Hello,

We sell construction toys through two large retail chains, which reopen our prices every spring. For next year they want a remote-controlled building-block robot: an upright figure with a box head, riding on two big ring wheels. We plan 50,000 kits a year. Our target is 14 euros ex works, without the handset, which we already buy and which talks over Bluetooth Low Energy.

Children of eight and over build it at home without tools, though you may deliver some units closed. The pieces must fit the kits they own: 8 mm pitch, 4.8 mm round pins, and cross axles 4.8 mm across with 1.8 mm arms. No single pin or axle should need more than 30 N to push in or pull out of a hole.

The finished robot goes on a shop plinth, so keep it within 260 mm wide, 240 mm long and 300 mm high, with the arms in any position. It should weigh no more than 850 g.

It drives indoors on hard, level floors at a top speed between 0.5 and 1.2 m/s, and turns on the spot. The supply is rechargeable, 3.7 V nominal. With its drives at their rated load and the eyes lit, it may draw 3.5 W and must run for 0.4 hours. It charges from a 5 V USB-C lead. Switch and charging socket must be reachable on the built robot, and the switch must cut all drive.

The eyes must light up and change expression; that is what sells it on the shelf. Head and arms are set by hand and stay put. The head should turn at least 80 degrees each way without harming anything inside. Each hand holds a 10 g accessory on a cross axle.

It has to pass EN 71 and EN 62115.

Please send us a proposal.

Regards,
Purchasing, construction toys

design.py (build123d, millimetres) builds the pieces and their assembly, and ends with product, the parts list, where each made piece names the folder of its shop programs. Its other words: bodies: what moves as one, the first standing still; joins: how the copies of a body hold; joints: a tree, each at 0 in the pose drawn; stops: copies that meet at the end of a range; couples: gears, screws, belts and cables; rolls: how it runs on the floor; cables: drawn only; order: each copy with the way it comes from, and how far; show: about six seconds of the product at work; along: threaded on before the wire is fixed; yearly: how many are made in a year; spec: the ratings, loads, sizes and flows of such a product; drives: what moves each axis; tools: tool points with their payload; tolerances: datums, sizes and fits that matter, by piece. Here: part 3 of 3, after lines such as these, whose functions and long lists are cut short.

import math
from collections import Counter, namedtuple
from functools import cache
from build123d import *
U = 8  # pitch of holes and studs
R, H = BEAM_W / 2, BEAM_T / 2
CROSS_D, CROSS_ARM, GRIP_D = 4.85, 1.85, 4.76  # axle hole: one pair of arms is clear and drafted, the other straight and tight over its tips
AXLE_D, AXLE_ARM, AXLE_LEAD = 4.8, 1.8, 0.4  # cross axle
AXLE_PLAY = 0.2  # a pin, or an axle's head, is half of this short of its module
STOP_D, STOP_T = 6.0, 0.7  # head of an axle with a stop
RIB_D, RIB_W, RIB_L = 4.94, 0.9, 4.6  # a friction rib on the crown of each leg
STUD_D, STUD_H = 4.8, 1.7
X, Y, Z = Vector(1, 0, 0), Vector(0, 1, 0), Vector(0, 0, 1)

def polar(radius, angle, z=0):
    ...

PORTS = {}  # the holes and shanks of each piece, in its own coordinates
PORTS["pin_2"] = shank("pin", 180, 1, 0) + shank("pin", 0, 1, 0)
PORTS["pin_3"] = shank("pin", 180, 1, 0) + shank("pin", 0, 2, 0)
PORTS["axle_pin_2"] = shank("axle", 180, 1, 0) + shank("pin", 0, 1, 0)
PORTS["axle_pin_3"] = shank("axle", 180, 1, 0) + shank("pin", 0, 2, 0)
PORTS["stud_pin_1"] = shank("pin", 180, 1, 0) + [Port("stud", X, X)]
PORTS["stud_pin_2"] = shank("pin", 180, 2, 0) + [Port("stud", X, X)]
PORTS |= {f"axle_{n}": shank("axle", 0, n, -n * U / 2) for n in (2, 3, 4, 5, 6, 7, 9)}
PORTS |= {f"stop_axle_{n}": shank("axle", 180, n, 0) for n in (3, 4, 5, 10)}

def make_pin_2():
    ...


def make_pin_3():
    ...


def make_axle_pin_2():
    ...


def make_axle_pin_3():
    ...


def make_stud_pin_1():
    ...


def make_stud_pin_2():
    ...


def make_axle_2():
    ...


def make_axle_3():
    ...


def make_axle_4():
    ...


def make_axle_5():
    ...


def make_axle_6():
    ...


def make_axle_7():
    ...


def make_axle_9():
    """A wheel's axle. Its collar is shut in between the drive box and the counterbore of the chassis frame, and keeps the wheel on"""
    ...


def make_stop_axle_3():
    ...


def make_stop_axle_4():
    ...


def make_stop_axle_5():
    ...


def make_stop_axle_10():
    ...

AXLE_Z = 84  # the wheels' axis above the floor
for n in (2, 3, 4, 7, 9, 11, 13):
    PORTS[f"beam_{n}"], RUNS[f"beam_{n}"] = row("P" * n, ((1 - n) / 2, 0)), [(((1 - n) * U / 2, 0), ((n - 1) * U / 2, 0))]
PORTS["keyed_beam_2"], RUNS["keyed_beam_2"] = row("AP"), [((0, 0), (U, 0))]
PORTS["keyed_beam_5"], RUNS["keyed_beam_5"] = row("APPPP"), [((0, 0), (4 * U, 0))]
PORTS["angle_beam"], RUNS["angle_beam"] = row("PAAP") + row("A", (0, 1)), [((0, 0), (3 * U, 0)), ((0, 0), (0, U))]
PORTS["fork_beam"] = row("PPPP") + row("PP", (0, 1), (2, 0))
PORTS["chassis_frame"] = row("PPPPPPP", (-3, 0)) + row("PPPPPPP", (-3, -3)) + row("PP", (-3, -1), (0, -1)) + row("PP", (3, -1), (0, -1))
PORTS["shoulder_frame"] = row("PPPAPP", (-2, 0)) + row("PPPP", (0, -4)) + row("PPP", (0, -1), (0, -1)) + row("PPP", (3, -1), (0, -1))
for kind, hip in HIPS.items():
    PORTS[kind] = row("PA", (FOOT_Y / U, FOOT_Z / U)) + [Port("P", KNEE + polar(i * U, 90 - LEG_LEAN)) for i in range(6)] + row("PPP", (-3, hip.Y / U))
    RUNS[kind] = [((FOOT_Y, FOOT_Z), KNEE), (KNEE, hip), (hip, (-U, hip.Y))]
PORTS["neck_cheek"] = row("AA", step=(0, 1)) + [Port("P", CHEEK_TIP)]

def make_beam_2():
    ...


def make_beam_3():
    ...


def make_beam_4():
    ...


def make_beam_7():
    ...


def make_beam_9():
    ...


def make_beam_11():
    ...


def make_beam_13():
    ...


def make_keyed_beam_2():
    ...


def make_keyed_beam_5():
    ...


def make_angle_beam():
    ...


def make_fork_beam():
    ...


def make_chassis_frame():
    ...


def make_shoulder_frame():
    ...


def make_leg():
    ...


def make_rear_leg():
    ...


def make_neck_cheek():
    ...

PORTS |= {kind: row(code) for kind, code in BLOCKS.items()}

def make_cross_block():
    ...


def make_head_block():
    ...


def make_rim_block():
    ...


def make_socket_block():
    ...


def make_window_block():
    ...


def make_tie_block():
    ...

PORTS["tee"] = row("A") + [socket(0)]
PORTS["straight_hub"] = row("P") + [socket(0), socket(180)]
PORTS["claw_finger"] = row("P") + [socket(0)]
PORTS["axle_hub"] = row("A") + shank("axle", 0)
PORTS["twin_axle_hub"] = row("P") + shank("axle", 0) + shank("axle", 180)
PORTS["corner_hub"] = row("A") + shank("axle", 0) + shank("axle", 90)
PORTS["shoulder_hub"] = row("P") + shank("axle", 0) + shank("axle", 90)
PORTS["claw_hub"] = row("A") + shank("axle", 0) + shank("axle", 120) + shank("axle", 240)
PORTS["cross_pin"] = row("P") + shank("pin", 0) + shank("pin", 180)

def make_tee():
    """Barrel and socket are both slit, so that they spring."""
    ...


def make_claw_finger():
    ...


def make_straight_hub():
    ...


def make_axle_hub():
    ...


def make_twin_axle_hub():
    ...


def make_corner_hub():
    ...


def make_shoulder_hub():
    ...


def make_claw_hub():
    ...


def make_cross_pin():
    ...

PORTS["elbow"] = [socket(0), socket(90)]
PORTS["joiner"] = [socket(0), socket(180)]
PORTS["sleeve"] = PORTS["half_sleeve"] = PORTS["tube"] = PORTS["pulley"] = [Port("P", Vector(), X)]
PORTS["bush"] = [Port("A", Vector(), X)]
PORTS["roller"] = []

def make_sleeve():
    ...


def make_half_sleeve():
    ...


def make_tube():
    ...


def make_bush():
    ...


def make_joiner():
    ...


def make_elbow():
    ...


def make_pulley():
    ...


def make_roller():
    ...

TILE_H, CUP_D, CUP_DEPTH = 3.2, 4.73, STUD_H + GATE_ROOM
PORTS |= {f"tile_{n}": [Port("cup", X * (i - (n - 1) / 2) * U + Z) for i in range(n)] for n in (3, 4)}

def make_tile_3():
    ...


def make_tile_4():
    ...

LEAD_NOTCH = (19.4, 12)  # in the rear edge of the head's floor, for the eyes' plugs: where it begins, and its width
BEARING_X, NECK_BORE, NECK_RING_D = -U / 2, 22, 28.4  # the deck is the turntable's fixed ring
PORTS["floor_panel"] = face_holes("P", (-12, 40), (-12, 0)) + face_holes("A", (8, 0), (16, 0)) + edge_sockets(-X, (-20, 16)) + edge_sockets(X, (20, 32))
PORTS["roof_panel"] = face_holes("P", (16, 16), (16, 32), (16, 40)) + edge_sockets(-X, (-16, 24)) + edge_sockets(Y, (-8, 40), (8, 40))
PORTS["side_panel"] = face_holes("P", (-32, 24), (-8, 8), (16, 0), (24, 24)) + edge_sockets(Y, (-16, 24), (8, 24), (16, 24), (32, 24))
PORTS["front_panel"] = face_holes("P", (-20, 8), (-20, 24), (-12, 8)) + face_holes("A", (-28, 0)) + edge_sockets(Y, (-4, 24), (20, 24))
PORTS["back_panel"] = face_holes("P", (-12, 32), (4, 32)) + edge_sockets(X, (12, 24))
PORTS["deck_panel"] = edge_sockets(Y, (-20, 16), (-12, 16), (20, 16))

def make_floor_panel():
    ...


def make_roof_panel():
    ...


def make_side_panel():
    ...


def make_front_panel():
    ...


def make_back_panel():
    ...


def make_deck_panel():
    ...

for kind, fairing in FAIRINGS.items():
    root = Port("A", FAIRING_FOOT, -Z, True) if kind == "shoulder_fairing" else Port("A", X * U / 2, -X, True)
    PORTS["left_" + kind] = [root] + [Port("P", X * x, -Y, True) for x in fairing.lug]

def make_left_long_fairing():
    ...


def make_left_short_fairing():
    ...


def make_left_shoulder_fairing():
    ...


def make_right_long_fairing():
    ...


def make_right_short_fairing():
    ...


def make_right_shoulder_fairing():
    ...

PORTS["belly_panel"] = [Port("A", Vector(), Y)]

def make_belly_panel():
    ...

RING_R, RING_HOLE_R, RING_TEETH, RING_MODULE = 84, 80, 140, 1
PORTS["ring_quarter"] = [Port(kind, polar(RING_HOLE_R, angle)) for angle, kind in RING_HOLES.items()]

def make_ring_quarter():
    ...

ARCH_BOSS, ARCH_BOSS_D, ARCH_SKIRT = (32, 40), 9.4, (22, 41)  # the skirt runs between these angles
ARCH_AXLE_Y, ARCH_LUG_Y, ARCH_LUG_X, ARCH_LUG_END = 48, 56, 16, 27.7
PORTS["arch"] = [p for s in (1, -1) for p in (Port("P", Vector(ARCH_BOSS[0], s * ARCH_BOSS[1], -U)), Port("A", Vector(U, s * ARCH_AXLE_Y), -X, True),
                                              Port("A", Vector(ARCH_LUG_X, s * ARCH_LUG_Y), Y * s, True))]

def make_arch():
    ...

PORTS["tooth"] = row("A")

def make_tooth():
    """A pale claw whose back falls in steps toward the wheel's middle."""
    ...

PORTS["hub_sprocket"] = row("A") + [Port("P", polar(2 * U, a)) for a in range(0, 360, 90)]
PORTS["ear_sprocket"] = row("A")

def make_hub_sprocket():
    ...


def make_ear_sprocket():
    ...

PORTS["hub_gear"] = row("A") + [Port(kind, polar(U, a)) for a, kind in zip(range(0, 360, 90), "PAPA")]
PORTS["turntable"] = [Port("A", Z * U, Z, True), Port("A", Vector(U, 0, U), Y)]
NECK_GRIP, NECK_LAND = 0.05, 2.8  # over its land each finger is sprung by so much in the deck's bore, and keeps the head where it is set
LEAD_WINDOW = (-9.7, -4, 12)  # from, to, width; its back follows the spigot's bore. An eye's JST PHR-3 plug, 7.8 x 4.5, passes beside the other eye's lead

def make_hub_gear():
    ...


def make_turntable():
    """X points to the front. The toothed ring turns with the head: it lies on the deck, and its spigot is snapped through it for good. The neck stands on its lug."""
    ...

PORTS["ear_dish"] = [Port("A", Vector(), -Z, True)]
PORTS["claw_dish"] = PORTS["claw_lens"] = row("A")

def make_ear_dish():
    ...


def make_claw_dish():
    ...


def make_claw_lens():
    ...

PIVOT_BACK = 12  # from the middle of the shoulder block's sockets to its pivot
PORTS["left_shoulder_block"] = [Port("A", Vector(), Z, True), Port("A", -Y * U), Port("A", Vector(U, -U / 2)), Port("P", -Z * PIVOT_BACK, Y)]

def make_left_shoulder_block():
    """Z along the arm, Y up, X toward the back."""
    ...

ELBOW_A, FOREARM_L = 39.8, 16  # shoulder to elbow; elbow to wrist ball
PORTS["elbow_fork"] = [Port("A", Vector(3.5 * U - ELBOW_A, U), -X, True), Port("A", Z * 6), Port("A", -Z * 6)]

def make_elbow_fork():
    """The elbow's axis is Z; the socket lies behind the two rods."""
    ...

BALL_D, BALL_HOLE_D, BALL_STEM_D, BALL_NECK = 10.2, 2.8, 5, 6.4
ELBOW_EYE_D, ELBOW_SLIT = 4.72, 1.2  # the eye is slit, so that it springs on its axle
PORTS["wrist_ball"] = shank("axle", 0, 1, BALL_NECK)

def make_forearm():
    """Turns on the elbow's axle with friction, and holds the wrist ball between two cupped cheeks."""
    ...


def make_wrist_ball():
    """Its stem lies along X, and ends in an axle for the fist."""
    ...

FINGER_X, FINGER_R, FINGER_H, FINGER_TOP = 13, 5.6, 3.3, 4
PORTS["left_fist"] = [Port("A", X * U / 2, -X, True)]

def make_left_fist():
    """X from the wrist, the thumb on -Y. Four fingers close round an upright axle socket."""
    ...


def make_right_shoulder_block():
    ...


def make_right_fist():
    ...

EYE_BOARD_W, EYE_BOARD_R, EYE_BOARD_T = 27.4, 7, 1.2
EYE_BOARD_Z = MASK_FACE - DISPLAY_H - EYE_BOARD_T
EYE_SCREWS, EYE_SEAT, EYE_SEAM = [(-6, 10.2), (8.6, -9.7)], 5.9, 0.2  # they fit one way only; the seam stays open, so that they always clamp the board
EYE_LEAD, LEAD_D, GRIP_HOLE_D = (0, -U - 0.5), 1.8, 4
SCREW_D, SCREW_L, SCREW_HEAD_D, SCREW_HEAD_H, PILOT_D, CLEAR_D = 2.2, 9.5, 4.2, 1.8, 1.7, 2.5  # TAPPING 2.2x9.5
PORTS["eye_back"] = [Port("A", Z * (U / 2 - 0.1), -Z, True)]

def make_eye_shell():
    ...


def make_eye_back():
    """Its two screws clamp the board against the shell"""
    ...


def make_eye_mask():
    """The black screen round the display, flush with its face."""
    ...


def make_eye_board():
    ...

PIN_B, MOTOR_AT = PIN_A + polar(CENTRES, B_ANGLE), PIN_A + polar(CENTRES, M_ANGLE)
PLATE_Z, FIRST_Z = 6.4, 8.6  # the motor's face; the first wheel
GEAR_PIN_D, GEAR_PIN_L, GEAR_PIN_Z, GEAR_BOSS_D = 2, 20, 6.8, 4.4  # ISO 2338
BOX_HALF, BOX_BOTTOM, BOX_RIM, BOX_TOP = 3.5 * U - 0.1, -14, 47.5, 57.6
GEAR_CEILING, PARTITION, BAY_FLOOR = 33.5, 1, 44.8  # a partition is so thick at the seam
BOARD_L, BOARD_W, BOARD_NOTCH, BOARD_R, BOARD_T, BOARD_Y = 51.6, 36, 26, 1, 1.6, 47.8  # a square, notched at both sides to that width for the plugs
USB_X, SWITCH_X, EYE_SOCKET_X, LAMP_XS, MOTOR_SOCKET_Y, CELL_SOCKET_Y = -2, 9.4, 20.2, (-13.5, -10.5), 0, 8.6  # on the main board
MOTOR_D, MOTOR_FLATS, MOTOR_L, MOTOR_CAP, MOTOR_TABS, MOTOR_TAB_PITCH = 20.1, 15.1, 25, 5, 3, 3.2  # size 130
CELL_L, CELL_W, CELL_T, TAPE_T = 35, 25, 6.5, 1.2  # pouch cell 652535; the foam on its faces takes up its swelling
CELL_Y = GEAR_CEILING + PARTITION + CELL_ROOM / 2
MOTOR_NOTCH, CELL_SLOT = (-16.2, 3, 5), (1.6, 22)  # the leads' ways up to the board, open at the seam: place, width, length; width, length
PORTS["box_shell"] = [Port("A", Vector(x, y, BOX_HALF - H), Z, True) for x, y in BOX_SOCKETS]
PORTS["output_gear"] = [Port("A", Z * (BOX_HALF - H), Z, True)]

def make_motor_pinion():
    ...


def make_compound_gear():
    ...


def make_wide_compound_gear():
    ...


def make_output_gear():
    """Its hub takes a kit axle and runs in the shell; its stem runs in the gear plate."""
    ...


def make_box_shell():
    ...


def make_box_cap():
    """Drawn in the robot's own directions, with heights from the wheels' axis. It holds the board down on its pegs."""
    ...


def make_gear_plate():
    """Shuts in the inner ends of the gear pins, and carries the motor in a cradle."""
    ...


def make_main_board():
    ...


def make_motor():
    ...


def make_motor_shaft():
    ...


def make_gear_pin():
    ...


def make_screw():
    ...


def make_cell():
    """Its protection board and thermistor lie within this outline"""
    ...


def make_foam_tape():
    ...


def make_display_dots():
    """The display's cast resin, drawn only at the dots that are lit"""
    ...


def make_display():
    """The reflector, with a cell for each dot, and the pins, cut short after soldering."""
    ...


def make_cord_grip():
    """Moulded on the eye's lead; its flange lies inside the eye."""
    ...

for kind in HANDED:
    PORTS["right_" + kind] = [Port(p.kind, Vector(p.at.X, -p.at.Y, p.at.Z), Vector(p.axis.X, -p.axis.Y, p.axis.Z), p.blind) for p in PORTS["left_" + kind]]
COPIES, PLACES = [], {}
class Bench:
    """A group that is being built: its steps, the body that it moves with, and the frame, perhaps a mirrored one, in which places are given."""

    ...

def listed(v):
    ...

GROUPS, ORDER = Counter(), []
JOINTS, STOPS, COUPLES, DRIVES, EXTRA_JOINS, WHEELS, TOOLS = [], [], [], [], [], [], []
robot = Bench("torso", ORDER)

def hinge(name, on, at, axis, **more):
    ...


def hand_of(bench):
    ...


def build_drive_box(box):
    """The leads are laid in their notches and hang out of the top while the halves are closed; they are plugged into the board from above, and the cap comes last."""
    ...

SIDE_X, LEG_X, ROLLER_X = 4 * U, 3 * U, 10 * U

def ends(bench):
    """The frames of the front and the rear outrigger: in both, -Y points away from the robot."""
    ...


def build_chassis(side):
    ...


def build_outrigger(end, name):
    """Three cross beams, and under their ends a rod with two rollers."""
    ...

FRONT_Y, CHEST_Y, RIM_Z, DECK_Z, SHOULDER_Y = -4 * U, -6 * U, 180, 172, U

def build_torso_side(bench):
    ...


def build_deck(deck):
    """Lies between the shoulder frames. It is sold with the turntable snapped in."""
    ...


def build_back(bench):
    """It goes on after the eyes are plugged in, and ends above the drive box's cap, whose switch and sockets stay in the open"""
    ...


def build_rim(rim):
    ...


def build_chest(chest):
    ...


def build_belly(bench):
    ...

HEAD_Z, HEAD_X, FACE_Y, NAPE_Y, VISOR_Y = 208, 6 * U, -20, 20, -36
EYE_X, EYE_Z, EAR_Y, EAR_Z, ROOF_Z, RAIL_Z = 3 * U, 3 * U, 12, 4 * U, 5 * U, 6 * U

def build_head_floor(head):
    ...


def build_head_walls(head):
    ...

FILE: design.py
def build_roof(head):
    roof = head.group("roof", Z)
    roof.put("grey", "roof_panel", (0, 4, ROOF_Z), Z, Y)
    for side in roof.both(X):
        side.push("blue", "axle_pin_2", (EYE_X, FACE_Y + U / 2, ROOF_Z), -Y)
        for y in (-4, 12):
            side.push("black", "axle_pin_2", (HEAD_X - U / 2, y, ROOF_Z), X)
        side.put("light", "beam_4", (HEAD_X, U, ROOF_Z), X, Y)
    roof.put("grey", "beam_11", (0, FACE_Y, ROOF_Z), -Y, X)


def build_eye(head, x):
    head.push("red", "axle_2", (x, FACE_Y - U / 2, EYE_Z), -Y)
    eye = head.group("eye", -Y).at((x, FACE_Y - U / 2 - 0.1, EYE_Z), X, -Y)
    EXTRA_JOINS.append([eye.put("light", "eye_shell", (0, 0, 0), Z, X), eye.put("gloss", "eye_mask", (0, 0, 0), Z, X), "glue"])
    card = eye.group("eye card", -Z).at((0, 0, EYE_BOARD_Z))
    board, unit = card.put("", "eye_board", (0, 0, 0), Z, X), card.group("display", Z)
    display, dots = (unit.put("", kind, (0, 0, EYE_BOARD_T), Z, X) for kind in ("display", "display_dots"))
    unit.steps[:] = [{"put": [display, dots]}]  # bought as one
    cover = eye.group("eye cover", -Z)
    back, grip = cover.put("light", "eye_back", (0, 0, 0), Z, X), cover.put("", "cord_grip", EYE_LEAD, Z, X)
    EXTRA_JOINS.extend([[display, board, "solder"], [grip, back, "snap"]])
    for at in EYE_SCREWS:
        eye.put("", "screw", (*at, EYE_SEAT), -Z, X)


def build_head_rails(head):
    chin = head.group("face rail", -Y).at((0, VISOR_Y, 0))
    chin.push("light", "joiner", (0, 0, 0), X)
    for side in chin.both(X):
        side.push("black", "axle_5", (3 * U, 0, 0), X)
        side.put("light", "axle_hub", (2 * U, 0, 0), X, Y)
        side.push("light", "tube", (3.5 * U, 0, 0), X)
        side.put("light", "elbow", (HEAD_X, 0, 0), Y, -X, X)
        upright = side.group("upright", Z)
        upright.push("yellow", "stop_axle_5", (HEAD_X, 0, 5.5 * U), Z)
        for z in (4.5 * U, 2.5 * U):
            upright.push("light", "tube", (HEAD_X, 0, z), -Z, up=X)
    crown = head.group("top rail", Z).at((0, 0, RAIL_Z))
    crown.push("black", "axle_3", (0, NAPE_Y, 0), X)
    crown.push("light", "sleeve", (0, NAPE_Y, 0), X)
    for side in crown.both(X):
        side.put("light", "straight_hub", (2 * U, NAPE_Y, 0), Z, X, X)
        side.put("light", "twin_axle_hub", (4 * U, NAPE_Y, 0), Z, X, X)
        side.put("light", "elbow", (HEAD_X, NAPE_Y, 0), Z, -X, X)
        side.push("black", "axle_6", (HEAD_X, -U, 0), -Y)
        for y in (0, -2 * U):
            side.push("light", "tube", (HEAD_X, y, 0), -Y)
    front = crown.group("brow rail", -Y).at((0, VISOR_Y, 0))
    front.push("light", "joiner", (0, 0, 0), X)
    for side in front.both(X):
        side.push("black", "axle_5", (3 * U, 0, 0), X)
        side.push("light", "sleeve", (2 * U, 0, 0), X)
        side.push("light", "tube", (3.5 * U, 0, 0), X, up=Y)
        side.put("light", "elbow", (HEAD_X, 0, 0), Z, Y, X)
    for side in head.both(X):
        for x in (2 * U, 4 * U):
            side.push("grey", "stud_pin_2", (x, NAPE_Y, RAIL_Z + U / 2), Z)
        side.put("blue", "tile_4", (3.5 * U, NAPE_Y, RAIL_Z + U / 2), Z, X)
        side.push("black", "axle_3", (HEAD_X + U, EAR_Y, EAR_Z), X)
        side.put("blue", "ear_sprocket", (HEAD_X + U, EAR_Y, EAR_Z), X, Y)
        side.put("blue", "ear_dish", (HEAD_X + 2 * U, EAR_Y, EAR_Z), X, Y)


def build_head(bench):
    """The eyes' plugs are passed down through the floor's notch before the roof goes on, and through the turntable as the head is fitted."""
    head = bench.group("head", Z, "neck").at((0, 0, HEAD_Z))
    build_head_floor(head)
    build_head_walls(head)
    for x in (EYE_X, -EYE_X):
        build_eye(head, x)
    build_roof(head)
    build_head_rails(head)


# ---------------------------------------------------------------- 5. the arms; X runs along each link
ARM_SWING, ELBOW_BEND, HAND_DROOP = -32, 10, 10
SHOULDER_RANGE, ELBOW_RANGE = [-6, 80], [-100, 47]
WRIST_RANGE = {"tilt": [-45, 45], "lean": [-20, 20], "turn": [-180, 180]}


def build_arm(side, pin):
    hand = hand_of(side)
    shoulder, elbow, wrist = (f"{hand} {joint}" for joint in ("shoulder", "elbow", "wrist"))
    arm = side.group("arm", Z, shoulder).at((SIDE_X, SHOULDER_Y, RIM_Z + U), polar(1, ARM_SWING))
    block_ = arm.put("dark", "shoulder_block", (PIVOT_BACK, 0, 0), X, Y)
    for z, spacer in ((0, "sleeve"), (-U, "bush")):
        rod_ = arm.group("arm rod", X)
        rod_.push("yellow", "stop_axle_3", (4 * U + 0.8 * (spacer == "bush"), 0, z), X)
        for x in (3.5 * U, 2.5 * U):
            rod_.push("dark", spacer, (x, 0, z), -X)
    arm.push("red", "axle_3", (2.5 * U, U, -U / 2), X)
    arm.put("dark", "axle_hub", (2.5 * U, U, -U / 2), X, Z)
    lower = arm.group("forearm", X).at((ELBOW_A, 0, -U / 2))
    lower.put("grey", "elbow_fork", (0, 0, 0), Z, X)
    fore = lower.on(elbow).at((0, 0, 0), polar(1, ELBOW_BEND))
    forearm = fore.put("light", "forearm", (0, 0, 0), Z, X, X)
    axle = lower.push("red", "axle_2", (0, 0, 0), Z)
    palm = fore.at((FOREARM_L, 0, 0), X.rotate(Axis.Y, HAND_DROOP), Z.rotate(Axis.Y, HAND_DROOP))
    ball = palm.on(wrist).put("light", "wrist_ball", (0, 0, 0), Y, X, X)
    fist = palm.on(wrist).put("light", "fist", (BALL_NECK, 0, 0), Z, X, X)
    arm.put("light", "shoulder_fairing", (0, 0, U), Z, X)
    hinge(shoulder, "torso", arm.point((0, 0, 0)), Z * side.hand, range=SHOULDER_RANGE, holds_by=[pin, block_])
    hinge(elbow, shoulder, lower.point((0, 0, 0)), Z * side.hand, range=ELBOW_RANGE, holds_by=[axle, forearm])
    hinge(wrist, elbow, palm.point((0, 0, 0)), palm.way(X), type="ball", range=WRIST_RANGE, holds_by=[ball, forearm])
    TOOLS.append({"on": fist, "at": listed(palm.point((BALL_NECK + FINGER_X, 0, 0))), "payload_kg": 0.01})


# ---------------------------------------------------------------- 6. the wheels; heights count from the axis
RING_X = 6 * U
SPOKE_X, TRIM_X, GEAR_X, CLAW_X = RING_X + U, RING_X + 2 * U, 68, 76
PROUD = STOP_T + AXLE_PLAY / 2  # an axle's stop stands on the ring's inner face


def build_rim_bracket(top):
    """Two blocks on the ring's joint, between two fork beams that carry four fairings."""
    bracket = top.group("rim bracket", X)
    bracket.put("dark", "rim_block", (SPOKE_X, 0, RING_HOLE_R), Y, -Z)
    bracket.push("grey", "axle_2", (SPOKE_X + U / 2, 0, RING_HOLE_R - 2 * U), X)
    bracket.put("grey", "rim_block", (TRIM_X, 0, RING_HOLE_R), Y, -Z, X)
    for x in (SPOKE_X, TRIM_X):
        bracket.push("blue", "pin_3", (x, U / 2, RING_HOLE_R - U), -Y, Y)
    for end in reversed(bracket.both(Y)):
        end.put("dark", "fork_beam", (SPOKE_X, -U, RING_HOLE_R - U), -Y, -Z)
        if end.hand != bracket.hand:
            bracket.put("dark", "cross_pin", (TRIM_X, 0, RING_HOLE_R - 3 * U), X, Y, -Y)
        for kind, z in (("short_fairing", RING_HOLE_R - 2 * U), ("long_fairing", RING_HOLE_R - 4 * U)):
            end.push("black", "axle_pin_2", (SPOKE_X, -1.5 * U, z), Y, -Y)
            end.fairing("grey", kind, (SPOKE_X, -1.5 * U, z), -Y, X, Z, -Y)


def build_arches(wheel):
    """Two arches on two upright axles, with a rail and two fairings at each side."""
    trim = wheel.group("arches", X)
    boss_z, boss_y = ARCH_BOSS
    trim.put("grey", "arch", (TRIM_X, 0, 0), X, Z)
    for end in trim.both(Y):
        end.push("red", "axle_3", (TRIM_X, -ARCH_AXLE_Y, 0), -Z)
        end.put("dark", "socket_block", (TRIM_X, U - ARCH_AXLE_Y, 0), X, -Y, -Z)
    trim.put("grey", "arch", (TRIM_X, 0, 0), X, -Z, -Z)
    for end in trim.both(Y):
        for top in end.both(Z):
            top.push("blue", "axle_pin_2", (TRIM_X - U / 2, -boss_y, boss_z), -X, X)
            top.push("blue", "axle_pin_2", (TRIM_X, -ARCH_LUG_Y - U / 2, ARCH_LUG_X), -Y)
            top.fairing("grey", "short_fairing", (TRIM_X, -ARCH_LUG_Y - U, U / 2), Z, X, -Y, -Y)
        rail = end.group("wheel rail", X).at((TRIM_X + U, -boss_y, 0))
        rail.push("black", "axle_7", (0, 0, 0), Z)
        rail.push("light", "sleeve", (0, 0, 0), Z)
        for top in rail.both(Z):
            top.push("light", "tube", (0, 0, 1.5 * U), Z, up=Y)
            top.put("light", "elbow", (0, 0, boss_z), -Y, -X, Z)

def build_wheel(side):
    name = f"{hand_of(side)} wheel"
    axis = side.on(name).at((0, 0, AXLE_Z))
    axis.push("grey", "bush", (RING_X - U, 0, 0), X)
    wheel = axis.group("wheel", X)
    ring, inward, quarters = Bench(name, wheel.steps, wheel.point((RING_X, 0, 0))), -X * wheel.hand, []  # both rings lap the same way round
    for s in (1, -1):  # two halves, each of two quarters lapped together, slide into each other
        half = ring.group("half ring", Z * s)
        quarters += [half.put("blue", "ring_quarter", (0, 0, 0), X, start * s) for start in (Y, Z)]
    for k in range(4):
        ring.push(*RIM_AXLES[k % 2], inward * (U / 2 + PROUD) + Y.rotate(Axis.X, 90 * k) * RING_HOLE_R, inward)
    WHEELS.insert(0, [name, *quarters])
    spokes = wheel.group("spokes", X)
    spokes.put("black", "beam_13", (RING_X, 0, 0), X, Y)
    for end in spokes.both(Y):
        for y in (-2 * U, -6 * U):
            end.push("black", "pin_2", (RING_X + U / 2, y, 0), X)
        end.push("black", "pin_3", (RING_X + U / 2, -5 * U, 0), X)
        end.put("dark", "beam_7", (SPOKE_X, -7 * U, 0), X, Y)
        end.push("black", "pin_2", (SPOKE_X + U / 2, -7 * U, 0), X)
        end.push("black", "axle_pin_2", (SPOKE_X + U / 2, -8 * U, 0), -X, X)
    spokes.put("light", "hub_sprocket", (SPOKE_X, 0, 0), X, Y)
    for end in wheel.both(Y):
        end.put("dark", "rim_block", (TRIM_X, -RING_HOLE_R, 0), Z, Y, X)
        end.put("white", "tooth", (TRIM_X + U, -RING_HOLE_R, 0), X, Y)
    for top in wheel.both(Z):
        build_rim_bracket(top)
    build_arches(wheel)
    axis.put("blue", "hub_gear", (GEAR_X, 0, 0), X, Z)
    claw = axis.group("claw", X).at((CLAW_X, 0, 0), -Z, X)
    claw.put("orange", "claw_hub", (0, 0, 0), Z, X)
    claw.put("turquoise", "claw_dish", (0, 0, U), Z, X)
    claw.put("clear", "claw_lens", (0, 0, 2 * U), Z, X)
    for angle in (0, 120, 240):
        finger = claw.at((0, 0, 0), polar(1, angle)).group("claw finger", X).at((2 * U, 0, 0))
        finger.put("orange", "elbow", (0, 0, 0), Y, -X)
        finger.push("red", "axle_2", (0, 0, 1.5 * U), Z)
        finger.put("orange", "claw_finger", (0, 0, 3 * U), Y, -Z, Z)


RIM_AXLES = (("dark", "stop_axle_4"), ("yellow", "stop_axle_3"))  # at the spokes, and at the brackets

# ---------------------------------------------------------------- the order of building
LEFT, RIGHT = robot.both(X)
build_drive_box(robot)
for side in (LEFT, RIGHT):
    build_chassis(side)
for end, name in zip(ends(robot), ("front", "rear")):
    build_outrigger(end, name)
SHOULDER_PINS = {RIGHT: build_torso_side(RIGHT)}
robot.put("orange", "front_panel", (0, FRONT_Y, 120), -Y, Z, X)
build_deck(robot.group("deck", X))
SHOULDER_PINS[LEFT] = build_torso_side(LEFT)
build_rim(robot.group("rim", -Y))
build_belly(robot)
build_chest(robot.group("chest", -Y))
for side in (LEFT, RIGHT):
    side.push("black", "axle_2", (SIDE_X - U / 2, CHEST_Y + U, DECK_Z), X)
    build_arm(side, SHOULDER_PINS[side])
build_head(robot)
build_back(robot)
for side in (LEFT, RIGHT):
    build_wheel(side)


def kit_joins():
    """Every pin, axle and stud holds in the holes of its own body that it stands in."""
    fits = {("pin", "P"): "snap", ("shank", "P"): "press", ("tip", "P"): "press", ("axle", "A"): "press", ("stud", "cup"): "press"}
    ports = [(c, p.kind, tuple((c.place * Pos(p.at)).position), tuple((c.place * Pos(p.axis)).position - c.place.position)) for c in COPIES for p in PORTS.get(c.kind, ())]
    joins = {}
    for male, shank_kind, a, axis in (p for p in ports if p[1] in ("pin", "shank", "tip", "axle", "stud")):
        for female, hole_kind, b, _ in ports:
            if (shank_kind, hole_kind) in fits and male.body == female.body and male is not female and (apart := math.dist(a, b)) < U / 2 + 0.5:
                if apart - abs(sum((q - p) * k for p, q, k in zip(a, b, axis))) < 0.01:
                    joins[male.name, female.name] = fits[shank_kind, hole_kind]
    return [[*pair, how] for pair, how in joins.items()]


if __name__ == "__main__":
    assembly = Compound(children=[
        *[at * make_box_shell() for at in PLACES["Black box shell"]],  # Black box shell
        *[at * make_gear_pin() for at in PLACES["Gear pin"]],  # Gear pin
        *[at * make_output_gear() for at in PLACES["White output gear"]],  # White output gear
        *[at * make_compound_gear() for at in PLACES["White compound gear"]],  # White compound gear
        *[at * make_wide_compound_gear() for at in PLACES["White wide compound gear"]],  # White wide compound gear
        *[at * make_gear_plate() for at in PLACES["White gear plate"]],  # White gear plate
        *[at * make_motor() for at in PLACES["Motor"]],  # Motor
        *[at * make_motor_shaft() for at in PLACES["Motor shaft"]],  # Motor shaft
        *[at * make_motor_pinion() for at in PLACES["White motor pinion"]],  # White motor pinion
        *[at * make_screw() for at in PLACES["Screw"]],  # Screw
        *[at * make_foam_tape() for at in PLACES["Foam tape"]],  # Foam tape
        *[at * make_cell() for at in PLACES["Cell"]],  # Cell
        *[at * make_main_board() for at in PLACES["Main board"]],  # Main board
        *[at * make_box_cap() for at in PLACES["Black box cap"]],  # Black box cap
        *[at * make_axle_pin_2() for at in PLACES["Blue axle pin 2"]],  # Blue axle pin 2
        *[at * make_chassis_frame() for at in PLACES["Black chassis frame"]],  # Black chassis frame
        *[at * make_pin_2() for at in PLACES["Black pin 2"]],  # Black pin 2
        *[at * make_leg() for at in PLACES["Dark leg"]],  # Dark leg
        *[at * make_axle_3() for at in PLACES["Blue axle 3"]],  # Blue axle 3
        *[at * make_tee() for at in PLACES["Dark tee"]],  # Dark tee
        *[at * make_tee() for at in PLACES["Black tee"]],  # Black tee
        *[at * make_axle_pin_2() for at in PLACES["Black axle pin 2"]],  # Black axle pin 2
        *[at * make_rear_leg() for at in PLACES["Dark rear leg"]],  # Dark rear leg
        *[at * make_beam_9() for at in PLACES["Dark beam 9"]],  # Dark beam 9
        *[at * make_pin_3() for at in PLACES["Black pin 3"]],  # Black pin 3
        *[at * make_beam_7() for at in PLACES["Dark beam 7"]],  # Dark beam 7
        *[at * make_left_long_fairing() for at in PLACES["Grey left long fairing"]],  # Grey left long fairing
        *[at * make_axle_2() for at in PLACES["Red axle 2"]],  # Red axle 2
        *[at * make_keyed_beam_2() for at in PLACES["Grey keyed beam 2"]],  # Grey keyed beam 2
        *[at * make_right_long_fairing() for at in PLACES["Grey right long fairing"]],  # Grey right long fairing
        *[at * make_axle_3() for at in PLACES["Black axle 3"]],  # Black axle 3
        *[at * make_sleeve() for at in PLACES["Black sleeve"]],  # Black sleeve
        *[at * make_joiner() for at in PLACES["Black joiner"]],  # Black joiner
        *[at * make_stop_axle_5() for at in PLACES["Grey stop axle 5"]],  # Grey stop axle 5
        *[at * make_roller() for at in PLACES["Black roller"]],  # Black roller
        *[at * make_cross_block() for at in PLACES["Dark cross block"]],  # Dark cross block
        *[at * make_tube() for at in PLACES["Black tube"]],  # Black tube
        *[at * make_stop_axle_5() for at in PLACES["Yellow stop axle 5"]],  # Yellow stop axle 5
        *[at * make_tube() for at in PLACES["Grey tube"]],  # Grey tube
        *[at * make_side_panel() for at in PLACES["Orange side panel"]],  # Orange side panel
        *[at * make_stop_axle_10() for at in PLACES["Black stop axle 10"]],  # Black stop axle 10
        *[at * make_tube() for at in PLACES["Orange tube"]],  # Orange tube
        *[at * make_corner_hub() for at in PLACES["Orange corner hub"]],  # Orange corner hub
        *[at * make_shoulder_frame() for at in PLACES["Orange shoulder frame"]],  # Orange shoulder frame
        *[at * make_shoulder_hub() for at in PLACES["Orange shoulder hub"]],  # Orange shoulder hub
        *[at * make_pin_3() for at in PLACES["Blue pin 3"]],  # Blue pin 3
        *[at * make_bush() for at in PLACES["Black bush"]],  # Black bush
        *[at * make_front_panel() for at in PLACES["Orange front panel"]],  # Orange front panel
        *[at * make_deck_panel() for at in PLACES["Black deck panel"]],  # Black deck panel
        *[at * make_axle_pin_3() for at in PLACES["Blue axle pin 3"]],  # Blue axle pin 3
        *[at * make_tie_block() for at in PLACES["Orange tie block"]],  # Orange tie block
        *[at * make_beam_3() for at in PLACES["Orange beam 3"]],  # Orange beam 3
        *[at * make_pin_2() for at in PLACES["Blue pin 2"]],  # Blue pin 2
        *[at * make_beam_2() for at in PLACES["Orange beam 2"]],  # Orange beam 2
        *[at * make_turntable() for at in PLACES["Dark turntable"]],  # Dark turntable
        *[at * make_back_panel() for at in PLACES["Orange back panel"]],  # Orange back panel
        *[at * make_beam_7() for at in PLACES["Orange beam 7"]],  # Orange beam 7
        *[at * make_axle_7() for at in PLACES["Black axle 7"]],  # Black axle 7
        *[at * make_sleeve() for at in PLACES["Orange sleeve"]],  # Orange sleeve
        *[at * make_elbow() for at in PLACES["Orange elbow"]],  # Orange elbow
        *[at * make_joiner() for at in PLACES["Orange joiner"]],  # Orange joiner
        *[at * make_axle_3() for at in PLACES["Grey axle 3"]],  # Grey axle 3
        *[at * make_pulley() for at in PLACES["Blue pulley"]],  # Blue pulley
        *[at * make_tee() for at in PLACES["Orange tee"]],  # Orange tee
        *[at * make_axle_hub() for at in PLACES["Dark axle hub"]],  # Dark axle hub
        *[at * make_axle_6() for at in PLACES["Black axle 6"]],  # Black axle 6
        *[at * make_half_sleeve() for at in PLACES["Grey half sleeve"]],  # Grey half sleeve
        *[at * make_belly_panel() for at in PLACES["Light belly panel"]],  # Light belly panel
        *[at * make_tee() for at in PLACES["Grey tee"]],  # Grey tee
        *[at * make_right_short_fairing() for at in PLACES["Grey right short fairing"]],  # Grey right short fairing
        *[at * make_left_short_fairing() for at in PLACES["Grey left short fairing"]],  # Grey left short fairing
        *[at * make_beam_9() for at in PLACES["Orange beam 9"]],  # Orange beam 9
        *[at * make_stud_pin_1() for at in PLACES["Orange stud pin 1"]],  # Orange stud pin 1
        *[at * make_axle_hub() for at in PLACES["Orange axle hub"]],  # Orange axle hub
        *[at * make_tile_3() for at in PLACES["Orange tile 3"]],  # Orange tile 3
        *[at * make_keyed_beam_5() for at in PLACES["White keyed beam 5"]],  # White keyed beam 5
        *[at * make_axle_5() for at in PLACES["Grey axle 5"]],  # Grey axle 5
        *[at * make_left_long_fairing() for at in PLACES["Orange left long fairing"]],  # Orange left long fairing
        *[at * make_right_short_fairing() for at in PLACES["Orange right short fairing"]],  # Orange right short fairing
        *[at * make_right_long_fairing() for at in PLACES["Orange right long fairing"]],  # Orange right long fairing
        *[at * make_left_short_fairing() for at in PLACES["Orange left short fairing"]],  # Orange left short fairing
        *[at * make_angle_beam() for at in PLACES["Orange angle beam"]],  # Orange angle beam
        *[at * make_axle_2() for at in PLACES["Grey axle 2"]],  # Grey axle 2
        *[at * make_axle_2() for at in PLACES["Black axle 2"]],  # Black axle 2
        *[at * make_left_shoulder_block() for at in PLACES["Dark left shoulder block"]],  # Dark left shoulder block
        *[at * make_stop_axle_3() for at in PLACES["Yellow stop axle 3"]],  # Yellow stop axle 3
        *[at * make_sleeve() for at in PLACES["Dark sleeve"]],  # Dark sleeve
        *[at * make_bush() for at in PLACES["Dark bush"]],  # Dark bush
        *[at * make_axle_3() for at in PLACES["Red axle 3"]],  # Red axle 3
        *[at * make_elbow_fork() for at in PLACES["Grey elbow fork"]],  # Grey elbow fork
        *[at * make_forearm() for at in PLACES["Light forearm"]],  # Light forearm
        *[at * make_wrist_ball() for at in PLACES["Light wrist ball"]],  # Light wrist ball
        *[at * make_left_fist() for at in PLACES["Light left fist"]],  # Light left fist
        *[at * make_left_shoulder_fairing() for at in PLACES["Light left shoulder fairing"]],  # Light left shoulder fairing
        *[at * make_right_shoulder_block() for at in PLACES["Dark right shoulder block"]],  # Dark right shoulder block
        *[at * make_right_fist() for at in PLACES["Light right fist"]],  # Light right fist
        *[at * make_right_shoulder_fairing() for at in PLACES["Light right shoulder fairing"]],  # Light right shoulder fairing
        *[at * make_floor_panel() for at in PLACES["Light floor panel"]],  # Light floor panel
        *[at * make_straight_hub() for at in PLACES["Light straight hub"]],  # Light straight hub
        *[at * make_axle_5() for at in PLACES["Black axle 5"]],  # Black axle 5
        *[at * make_tube() for at in PLACES["Light tube"]],  # Light tube
        *[at * make_axle_hub() for at in PLACES["Light axle hub"]],  # Light axle hub
        *[at * make_elbow() for at in PLACES["Light elbow"]],  # Light elbow
        *[at * make_axle_4() for at in PLACES["Black axle 4"]],  # Black axle 4
        *[at * make_beam_11() for at in PLACES["Grey beam 11"]],  # Grey beam 11
        *[at * make_beam_3() for at in PLACES["Grey beam 3"]],  # Grey beam 3
        *[at * make_beam_11() for at in PLACES["Light beam 11"]],  # Light beam 11
        *[at * make_beam_7() for at in PLACES["Light beam 7"]],  # Light beam 7
        *[at * make_sleeve() for at in PLACES["Grey sleeve"]],  # Grey sleeve
        *[at * make_window_block() for at in PLACES["Light window block"]],  # Light window block
        *[at * make_sleeve() for at in PLACES["Light sleeve"]],  # Light sleeve
        *[at * make_socket_block() for at in PLACES["Light socket block"]],  # Light socket block
        *[at * make_beam_3() for at in PLACES["Light beam 3"]],  # Light beam 3
        *[at * make_socket_block() for at in PLACES["Grey socket block"]],  # Grey socket block
        *[at * make_roof_panel() for at in PLACES["Grey roof panel"]],  # Grey roof panel
        *[at * make_beam_4() for at in PLACES["Light beam 4"]],  # Light beam 4
        *[at * make_eye_shell() for at in PLACES["Light eye shell"]],  # Light eye shell
        *[at * make_eye_mask() for at in PLACES["Gloss eye mask"]],  # Gloss eye mask
        *[at * make_display() for at in PLACES["Display"]],  # Display
        *[at * make_display_dots() for at in PLACES["Display dots"]],  # Display dots
        *[at * make_cord_grip() for at in PLACES["Cord grip"]],  # Cord grip
        *[at * make_eye_board() for at in PLACES["Eye board"]],  # Eye board
        *[at * make_eye_back() for at in PLACES["Light eye back"]],  # Light eye back
        *[at * make_joiner() for at in PLACES["Light joiner"]],  # Light joiner
        *[at * make_twin_axle_hub() for at in PLACES["Light twin axle hub"]],  # Light twin axle hub
        *[at * make_stud_pin_2() for at in PLACES["Grey stud pin 2"]],  # Grey stud pin 2
        *[at * make_tile_4() for at in PLACES["Blue tile 4"]],  # Blue tile 4
        *[at * make_ear_sprocket() for at in PLACES["Blue ear sprocket"]],  # Blue ear sprocket
        *[at * make_ear_dish() for at in PLACES["Blue ear dish"]],  # Blue ear dish
        *[at * make_neck_cheek() for at in PLACES["Grey neck cheek"]],  # Grey neck cheek
        *[at * make_head_block() for at in PLACES["Grey head block"]],  # Grey head block
        *[at * make_axle_9() for at in PLACES["Grey axle 9"]],  # Grey axle 9
        *[at * make_bush() for at in PLACES["Grey bush"]],  # Grey bush
        *[at * make_ring_quarter() for at in PLACES["Blue ring quarter"]],  # Blue ring quarter
        *[at * make_stop_axle_4() for at in PLACES["Dark stop axle 4"]],  # Dark stop axle 4
        *[at * make_beam_13() for at in PLACES["Black beam 13"]],  # Black beam 13
        *[at * make_hub_sprocket() for at in PLACES["Light hub sprocket"]],  # Light hub sprocket
        *[at * make_rim_block() for at in PLACES["Dark rim block"]],  # Dark rim block
        *[at * make_tooth() for at in PLACES["White tooth"]],  # White tooth
        *[at * make_rim_block() for at in PLACES["Grey rim block"]],  # Grey rim block
        *[at * make_fork_beam() for at in PLACES["Dark fork beam"]],  # Dark fork beam
        *[at * make_cross_pin() for at in PLACES["Dark cross pin"]],  # Dark cross pin
        *[at * make_arch() for at in PLACES["Grey arch"]],  # Grey arch
        *[at * make_socket_block() for at in PLACES["Dark socket block"]],  # Dark socket block
        *[at * make_hub_gear() for at in PLACES["Blue hub gear"]],  # Blue hub gear
        *[at * make_claw_hub() for at in PLACES["Orange claw hub"]],  # Orange claw hub
        *[at * make_claw_dish() for at in PLACES["Turquoise claw dish"]],  # Turquoise claw dish
        *[at * make_claw_lens() for at in PLACES["Clear claw lens"]],  # Clear claw lens
        *[at * make_claw_finger() for at in PLACES["Orange claw finger"]],  # Orange claw finger
    ])

FINISHES = {"light": "#c3c5c8 plastic", "grey": "#8e9093 plastic", "dark": "#58595c plastic", "black": "#24282c plastic", "white": "#f0f0ee plastic",
            "orange": "#f28a1c plastic", "blue": "#1493e6 plastic", "red": "#c01818 plastic", "yellow": "#dcc45a plastic",
            "gloss": "#0b0c0e plastic", "turquoise": "#2cc4c0 plastic", "clear": "clear"}
MOTOR = "small brushed DC motor 130, 3.7 V, 13000 rpm, with knurled shaft and suppression capacitors"
DISPLAY = "LED dot matrix display, 7 x 5, 0.7 inch, yellow, 25 mA a dot"
OTHERS = {
    "display": {"bought": DISPLAY, "material": "plastic", "finish": FINISHES["gloss"], "grams": 1.2},
    "display_dots": {"bought": DISPLAY, "material": "epoxy", "finish": "#f2ea20 plastic", "grams": 0.5},
    "cord_grip": {"bought": f"strain relief grommet for a {LEAD_D} mm lead, {GRIP_HOLE_D} mm hole", "material": "rubber", "finish": "black rubber", "grams": 0.1},
    "motor": {"bought": MOTOR, "material": "steel", "finish": "zinc steel", "grams": 16.6},
    "motor_shaft": {"bought": MOTOR, "material": "steel", "finish": "steel", "grams": 0.27},
    "gear_pin": {"bought": f"ISO2338 {GEAR_PIN_D}x{GEAR_PIN_L}"},
    "screw": {"bought": f"TAPPING {SCREW_D}x{SCREW_L}"},
    "cell": {"bought": "lithium polymer pouch cell 652535, 3.7 V, 0.4 Ah, 15 C, with protection board, thermistor and leads", "material": "foil pouch, lithium polymer", "finish": "silver foil", "grams": 11},
    "foam_tape": {"bought": f"self-adhesive foam tape, {TAPE_T} mm", "material": "foam", "finish": "white foam", "grams": 0.1},
    "main_board": {"folder": "main_board", "material": "FR4", "finish": "green"},
    "eye_board": {"folder": "eye_board", "material": "FR4", "finish": "black"},
}


def material_of(kind):
    if kind in ("claw_dish", "claw_lens"):
        return "PC"
    if kind.startswith(("pin_", "stud_pin", "axle_pin", "stop_axle", "cross_pin", "wrist_ball", "motor_pinion", "compound_gear", "wide_compound_gear", "output_gear", "turntable")) or kind[5:].isdigit() and kind.startswith("axle_"):
        return "acetal (POM)"
    return "ABS"


# Electrics
# Cell rail: 3.7 V from the pouch cell, through its protection board, a keyed plug (with the thermistor's wire), a 1.25 A resettable fuse and the main transistor.
#   It feeds the DRV8833 dual bridge, limited to 0.8 A a motor; each 130 motor hangs on one bridge by two 0.14 mm2 wires and a keyed plug.
# Logic rail: 3.3 V, 0.6 A from an AP2112 regulator: the ESP32-C3 radio controller, and each eye (50 mA) over a three-core lead with a serial wire.
#   That lead is soldered into the eye, held by its grommet, and plugged into the back of the box from outside.
# Charging: 5 V, 0.2 A from the USB-C socket through a BQ21040.
# The slide switch turns the main transistor off, and so cuts both drives: it is the stop. There are no brakes, encoders or sensors.
BOARD_TOP, BAY_Z = AXLE_Z + BOARD_Y + BOARD_T, AXLE_Z + BAY_FLOOR + 0.7  # the leads lie on the bay's floor, under the board
CABLES = []


def lead(d, colour, *way):
    CABLES.append({"d": d, "finish": f"{colour} pvc", "through": [[body, listed(Vector(at)), listed(Vector(heading).normalized())] for body, at, heading in way]})


for s in (1, -1):
    eye_z, nape_y, window_y, cap_z, x = HEAD_Z + EYE_Z + EYE_LEAD[1], LEAD_NOTCH[0] - U + 2.4, -sum(LEAD_WINDOW[:2]) / 2, AXLE_Z + BOX_TOP + 1.25, s * 1.6
    lead(LEAD_D, "black",  # from the eye through the face wall and the head's floor, between the neck's cheeks, through the turntable, slack in the torso, and round to the box's back
         ("neck", (s * EYE_X, FACE_Y - U / 2 - 0.1 - EYE_BOARD_Z, eye_z), Y), ("neck", (s * EYE_X, FACE_Y + U, eye_z), Y), ("neck", (s * 1.5 * U, U, eye_z + 3), Y - X * s),
         ("neck", (x, nape_y, HEAD_Z + U), -Z), ("neck", (x, nape_y, RIM_Z + 2 * U - 1), -Z), ("neck", (x, window_y, RIM_Z + 3), -Z), ("neck", (x, window_y, DECK_Z - U), -Z),
         ("torso", (s * 1.5 * U, -U / 2, cap_z + 1.5 * U), -Z), ("torso", (s * U, 2 * U, cap_z), Y), ("torso", (s * U, 4.5 * U, cap_z), Y),
         ("torso", (s * (U + EYE_SOCKET_X) / 2, 5.5 * U, cap_z - 3.5), X * s - Z * 0.6), ("torso", (s * EYE_SOCKET_X, 4.5 * U, BOARD_TOP + 2.4), -Y),
         ("torso", (s * EYE_SOCKET_X, BOARD_L / 2 - 1, BOARD_TOP + 2.4), -Y))
    tab_x, over_can = -s * (MOTOR_L - PLATE_Z + MOTOR_TABS - 1), AXLE_Z + GEAR_CEILING - 1.6
    for k, colour in ((1, "red"), (-1, "black")):  # from a motor's tab along the top of its can, up through the notch, under the board and round its edge into the socket
        y, socket_y = s * (MOTOR_NOTCH[0] - k * 0.6), s * (MOTOR_SOCKET_Y - k * 0.75)
        lead(1.0, colour, ("torso", (tab_x, s * (MOTOR_AT.X - k * MOTOR_TAB_PITCH / 2), AXLE_Z + MOTOR_AT.Y + MOTOR_D / 3), Z), ("torso", (tab_x + s * 5, y, over_can), X * s),
             ("torso", (-s, y, over_can), X * s), ("torso", (s * 2.4, y, over_can + 3.4), Z), ("torso", (s * 2.4, y, BAY_Z - 3), Z), ("torso", (s * 6, y + s * 2, BAY_Z + 0.4), (X + Y) * s),
             ("torso", (s * (BOARD_W / 2 + 2), socket_y - s * 2, BAY_Z + 0.4), X * s), ("torso", (s * (BOARD_W / 2 + 5.4), socket_y, BOARD_TOP - 1), Z),
             ("torso", (s * (BOARD_W / 2 - 1), socket_y, BOARD_TOP + 1.8), -X * s))
for k, colour in ((1, "red"), (0, "black"), (-1, "white")):  # the cell's plus, minus and thermistor rise through their slot to the socket above it
    x, socket_y = -CELL_L / 2 - 2.6 + k * 1.1, CELL_SOCKET_Y + 2 * k
    lead(1.0, colour, ("torso", (-CELL_L / 2, 0, AXLE_Z + CELL_Y + k * 1.1 - 1), -X), ("torso", (x, 0, BAY_Z - 2.4), Z), ("torso", (x, 0, BAY_Z - 0.7), Z),
         ("torso", (x - 2, socket_y - 3, BOARD_TOP - 1.6), Y + Z * 0.6), ("torso", (1 - BOARD_W / 2, socket_y, BOARD_TOP + 2.4), X))

SHOW = [  # only the wheels are driven; a hand sets the neck and the arms
    {"light": True, "seconds": 0.3},
    {"move": {"roll": 400}, "seconds": 1.5},
    {"move": {"neck": 50, "left shoulder": 55, "left elbow": -60, "left wrist.turn": 90, "left wrist.tilt": 15}, "seconds": 1.1},
    {"move": {"neck": -50, "left shoulder": 0, "left elbow": 0, "left wrist.turn": 0, "left wrist.tilt": 0,
              "right shoulder": 55, "right elbow": -60, "right wrist.turn": -90, "right wrist.lean": 15}, "seconds": 1.3},
    {"move": {"neck": 0, "right shoulder": 0, "right elbow": 0, "right wrist.turn": 0, "right wrist.lean": 0}, "seconds": 0.9},
    {"move": {"roll": 0}, "seconds": 1.4},
]

# The faces that grip are held as close as the moulds allow, and the tools are fitted by trial to the middle of the band. Ribs and slits spring over all of it.
# The head's holes that are pinned far apart are also held to the pitch.
FIT_BAND, NECK_BAND, PITCH_ZONE, PITCHED = 0.04, 0.07, 0.24, ("floor_panel", "roof_panel", "beam_11")
GRIPS = {"P": {}, "A": {"d": GRIP_D}, "pin": {"d": RIB_D}, "tip": {"d": RIB_D}, "axle": {"d": AXLE_D}, "cup": {"d": CUP_D}, "stud": {"d": STUD_D}}
NECK_FITS = {"deck_panel": {"at": [BEARING_X, 0, 1 - H]}, "turntable": {"at": [0, 0, 1.2 - U - H], "d": NECK_BORE + 2 * NECK_GRIP}}
KINDS = {c.name.rpartition("-")[0]: c.kind for c in COPIES}


def fitting_faces(kind):
    ports = [p for p in PORTS.get(kind, ()) if p.kind in GRIPS and (kind, p.at.length) not in (("chassis_frame", 0), ("tube", 0))]  # a wheel's bearing and a tube don't grip
    ports = [p for i, p in enumerate(ports) if p.kind != "axle" or all((q.kind, q.axis) != (p.kind, p.axis) for q in ports[:i])]  # an axle is one face
    faces = [{"at": listed(p.at), **GRIPS[p.kind], "size": [-FIT_BAND, FIT_BAND], **({"position": PITCH_ZONE} if kind in PITCHED and p.kind == "P" else {})} for p in ports]
    if kind == "forearm":
        faces.append({"at": [0, 0, 0], "d": ELBOW_EYE_D, "size": [-FIT_BAND, FIT_BAND]})
    return faces + ([{**NECK_FITS[kind], "size": [-NECK_BAND, NECK_BAND]}] if kind in NECK_FITS else [])


product = {
    "name": "Remote-controlled building-block toy robot on two ring wheels",
    "yearly": 50000,
    "pieces": {c.name.rpartition("-")[0]: OTHERS.get(c.kind) or {"folder": c.kind, "material": material_of(c.kind), "finish": FINISHES[c.colour]} for c in COPIES},
    "bodies": {body: [c.name for c in COPIES if c.body == body] for body in dict.fromkeys(c.body for c in COPIES)},
    "joins": kit_joins() + EXTRA_JOINS,  # a short pin end both snaps and grips, and is listed as a snap; a sleeve on an axle is only threaded on
    "joints": JOINTS,
    "stops": STOPS,
    "couples": COUPLES,
    "drives": DRIVES,
    "tools": TOOLS,
    "rolls": {"along": [0, -1, 0], "wheels": WHEELS},
    "cables": CABLES,
    "tolerances": {piece: {"features": fitting_faces(kind)} for piece, kind in KINDS.items() if fitting_faces(kind)},
    "order": ORDER,
    "show": SHOW,
    # Power and run time hold for both motors at their rated load, with the eyes lit. The handset is left out
    "spec": {"size": [217, 214, 269], "grams": 700, "volts": 3.7, "watts": 3.5, "run_hours": 0.4},
}
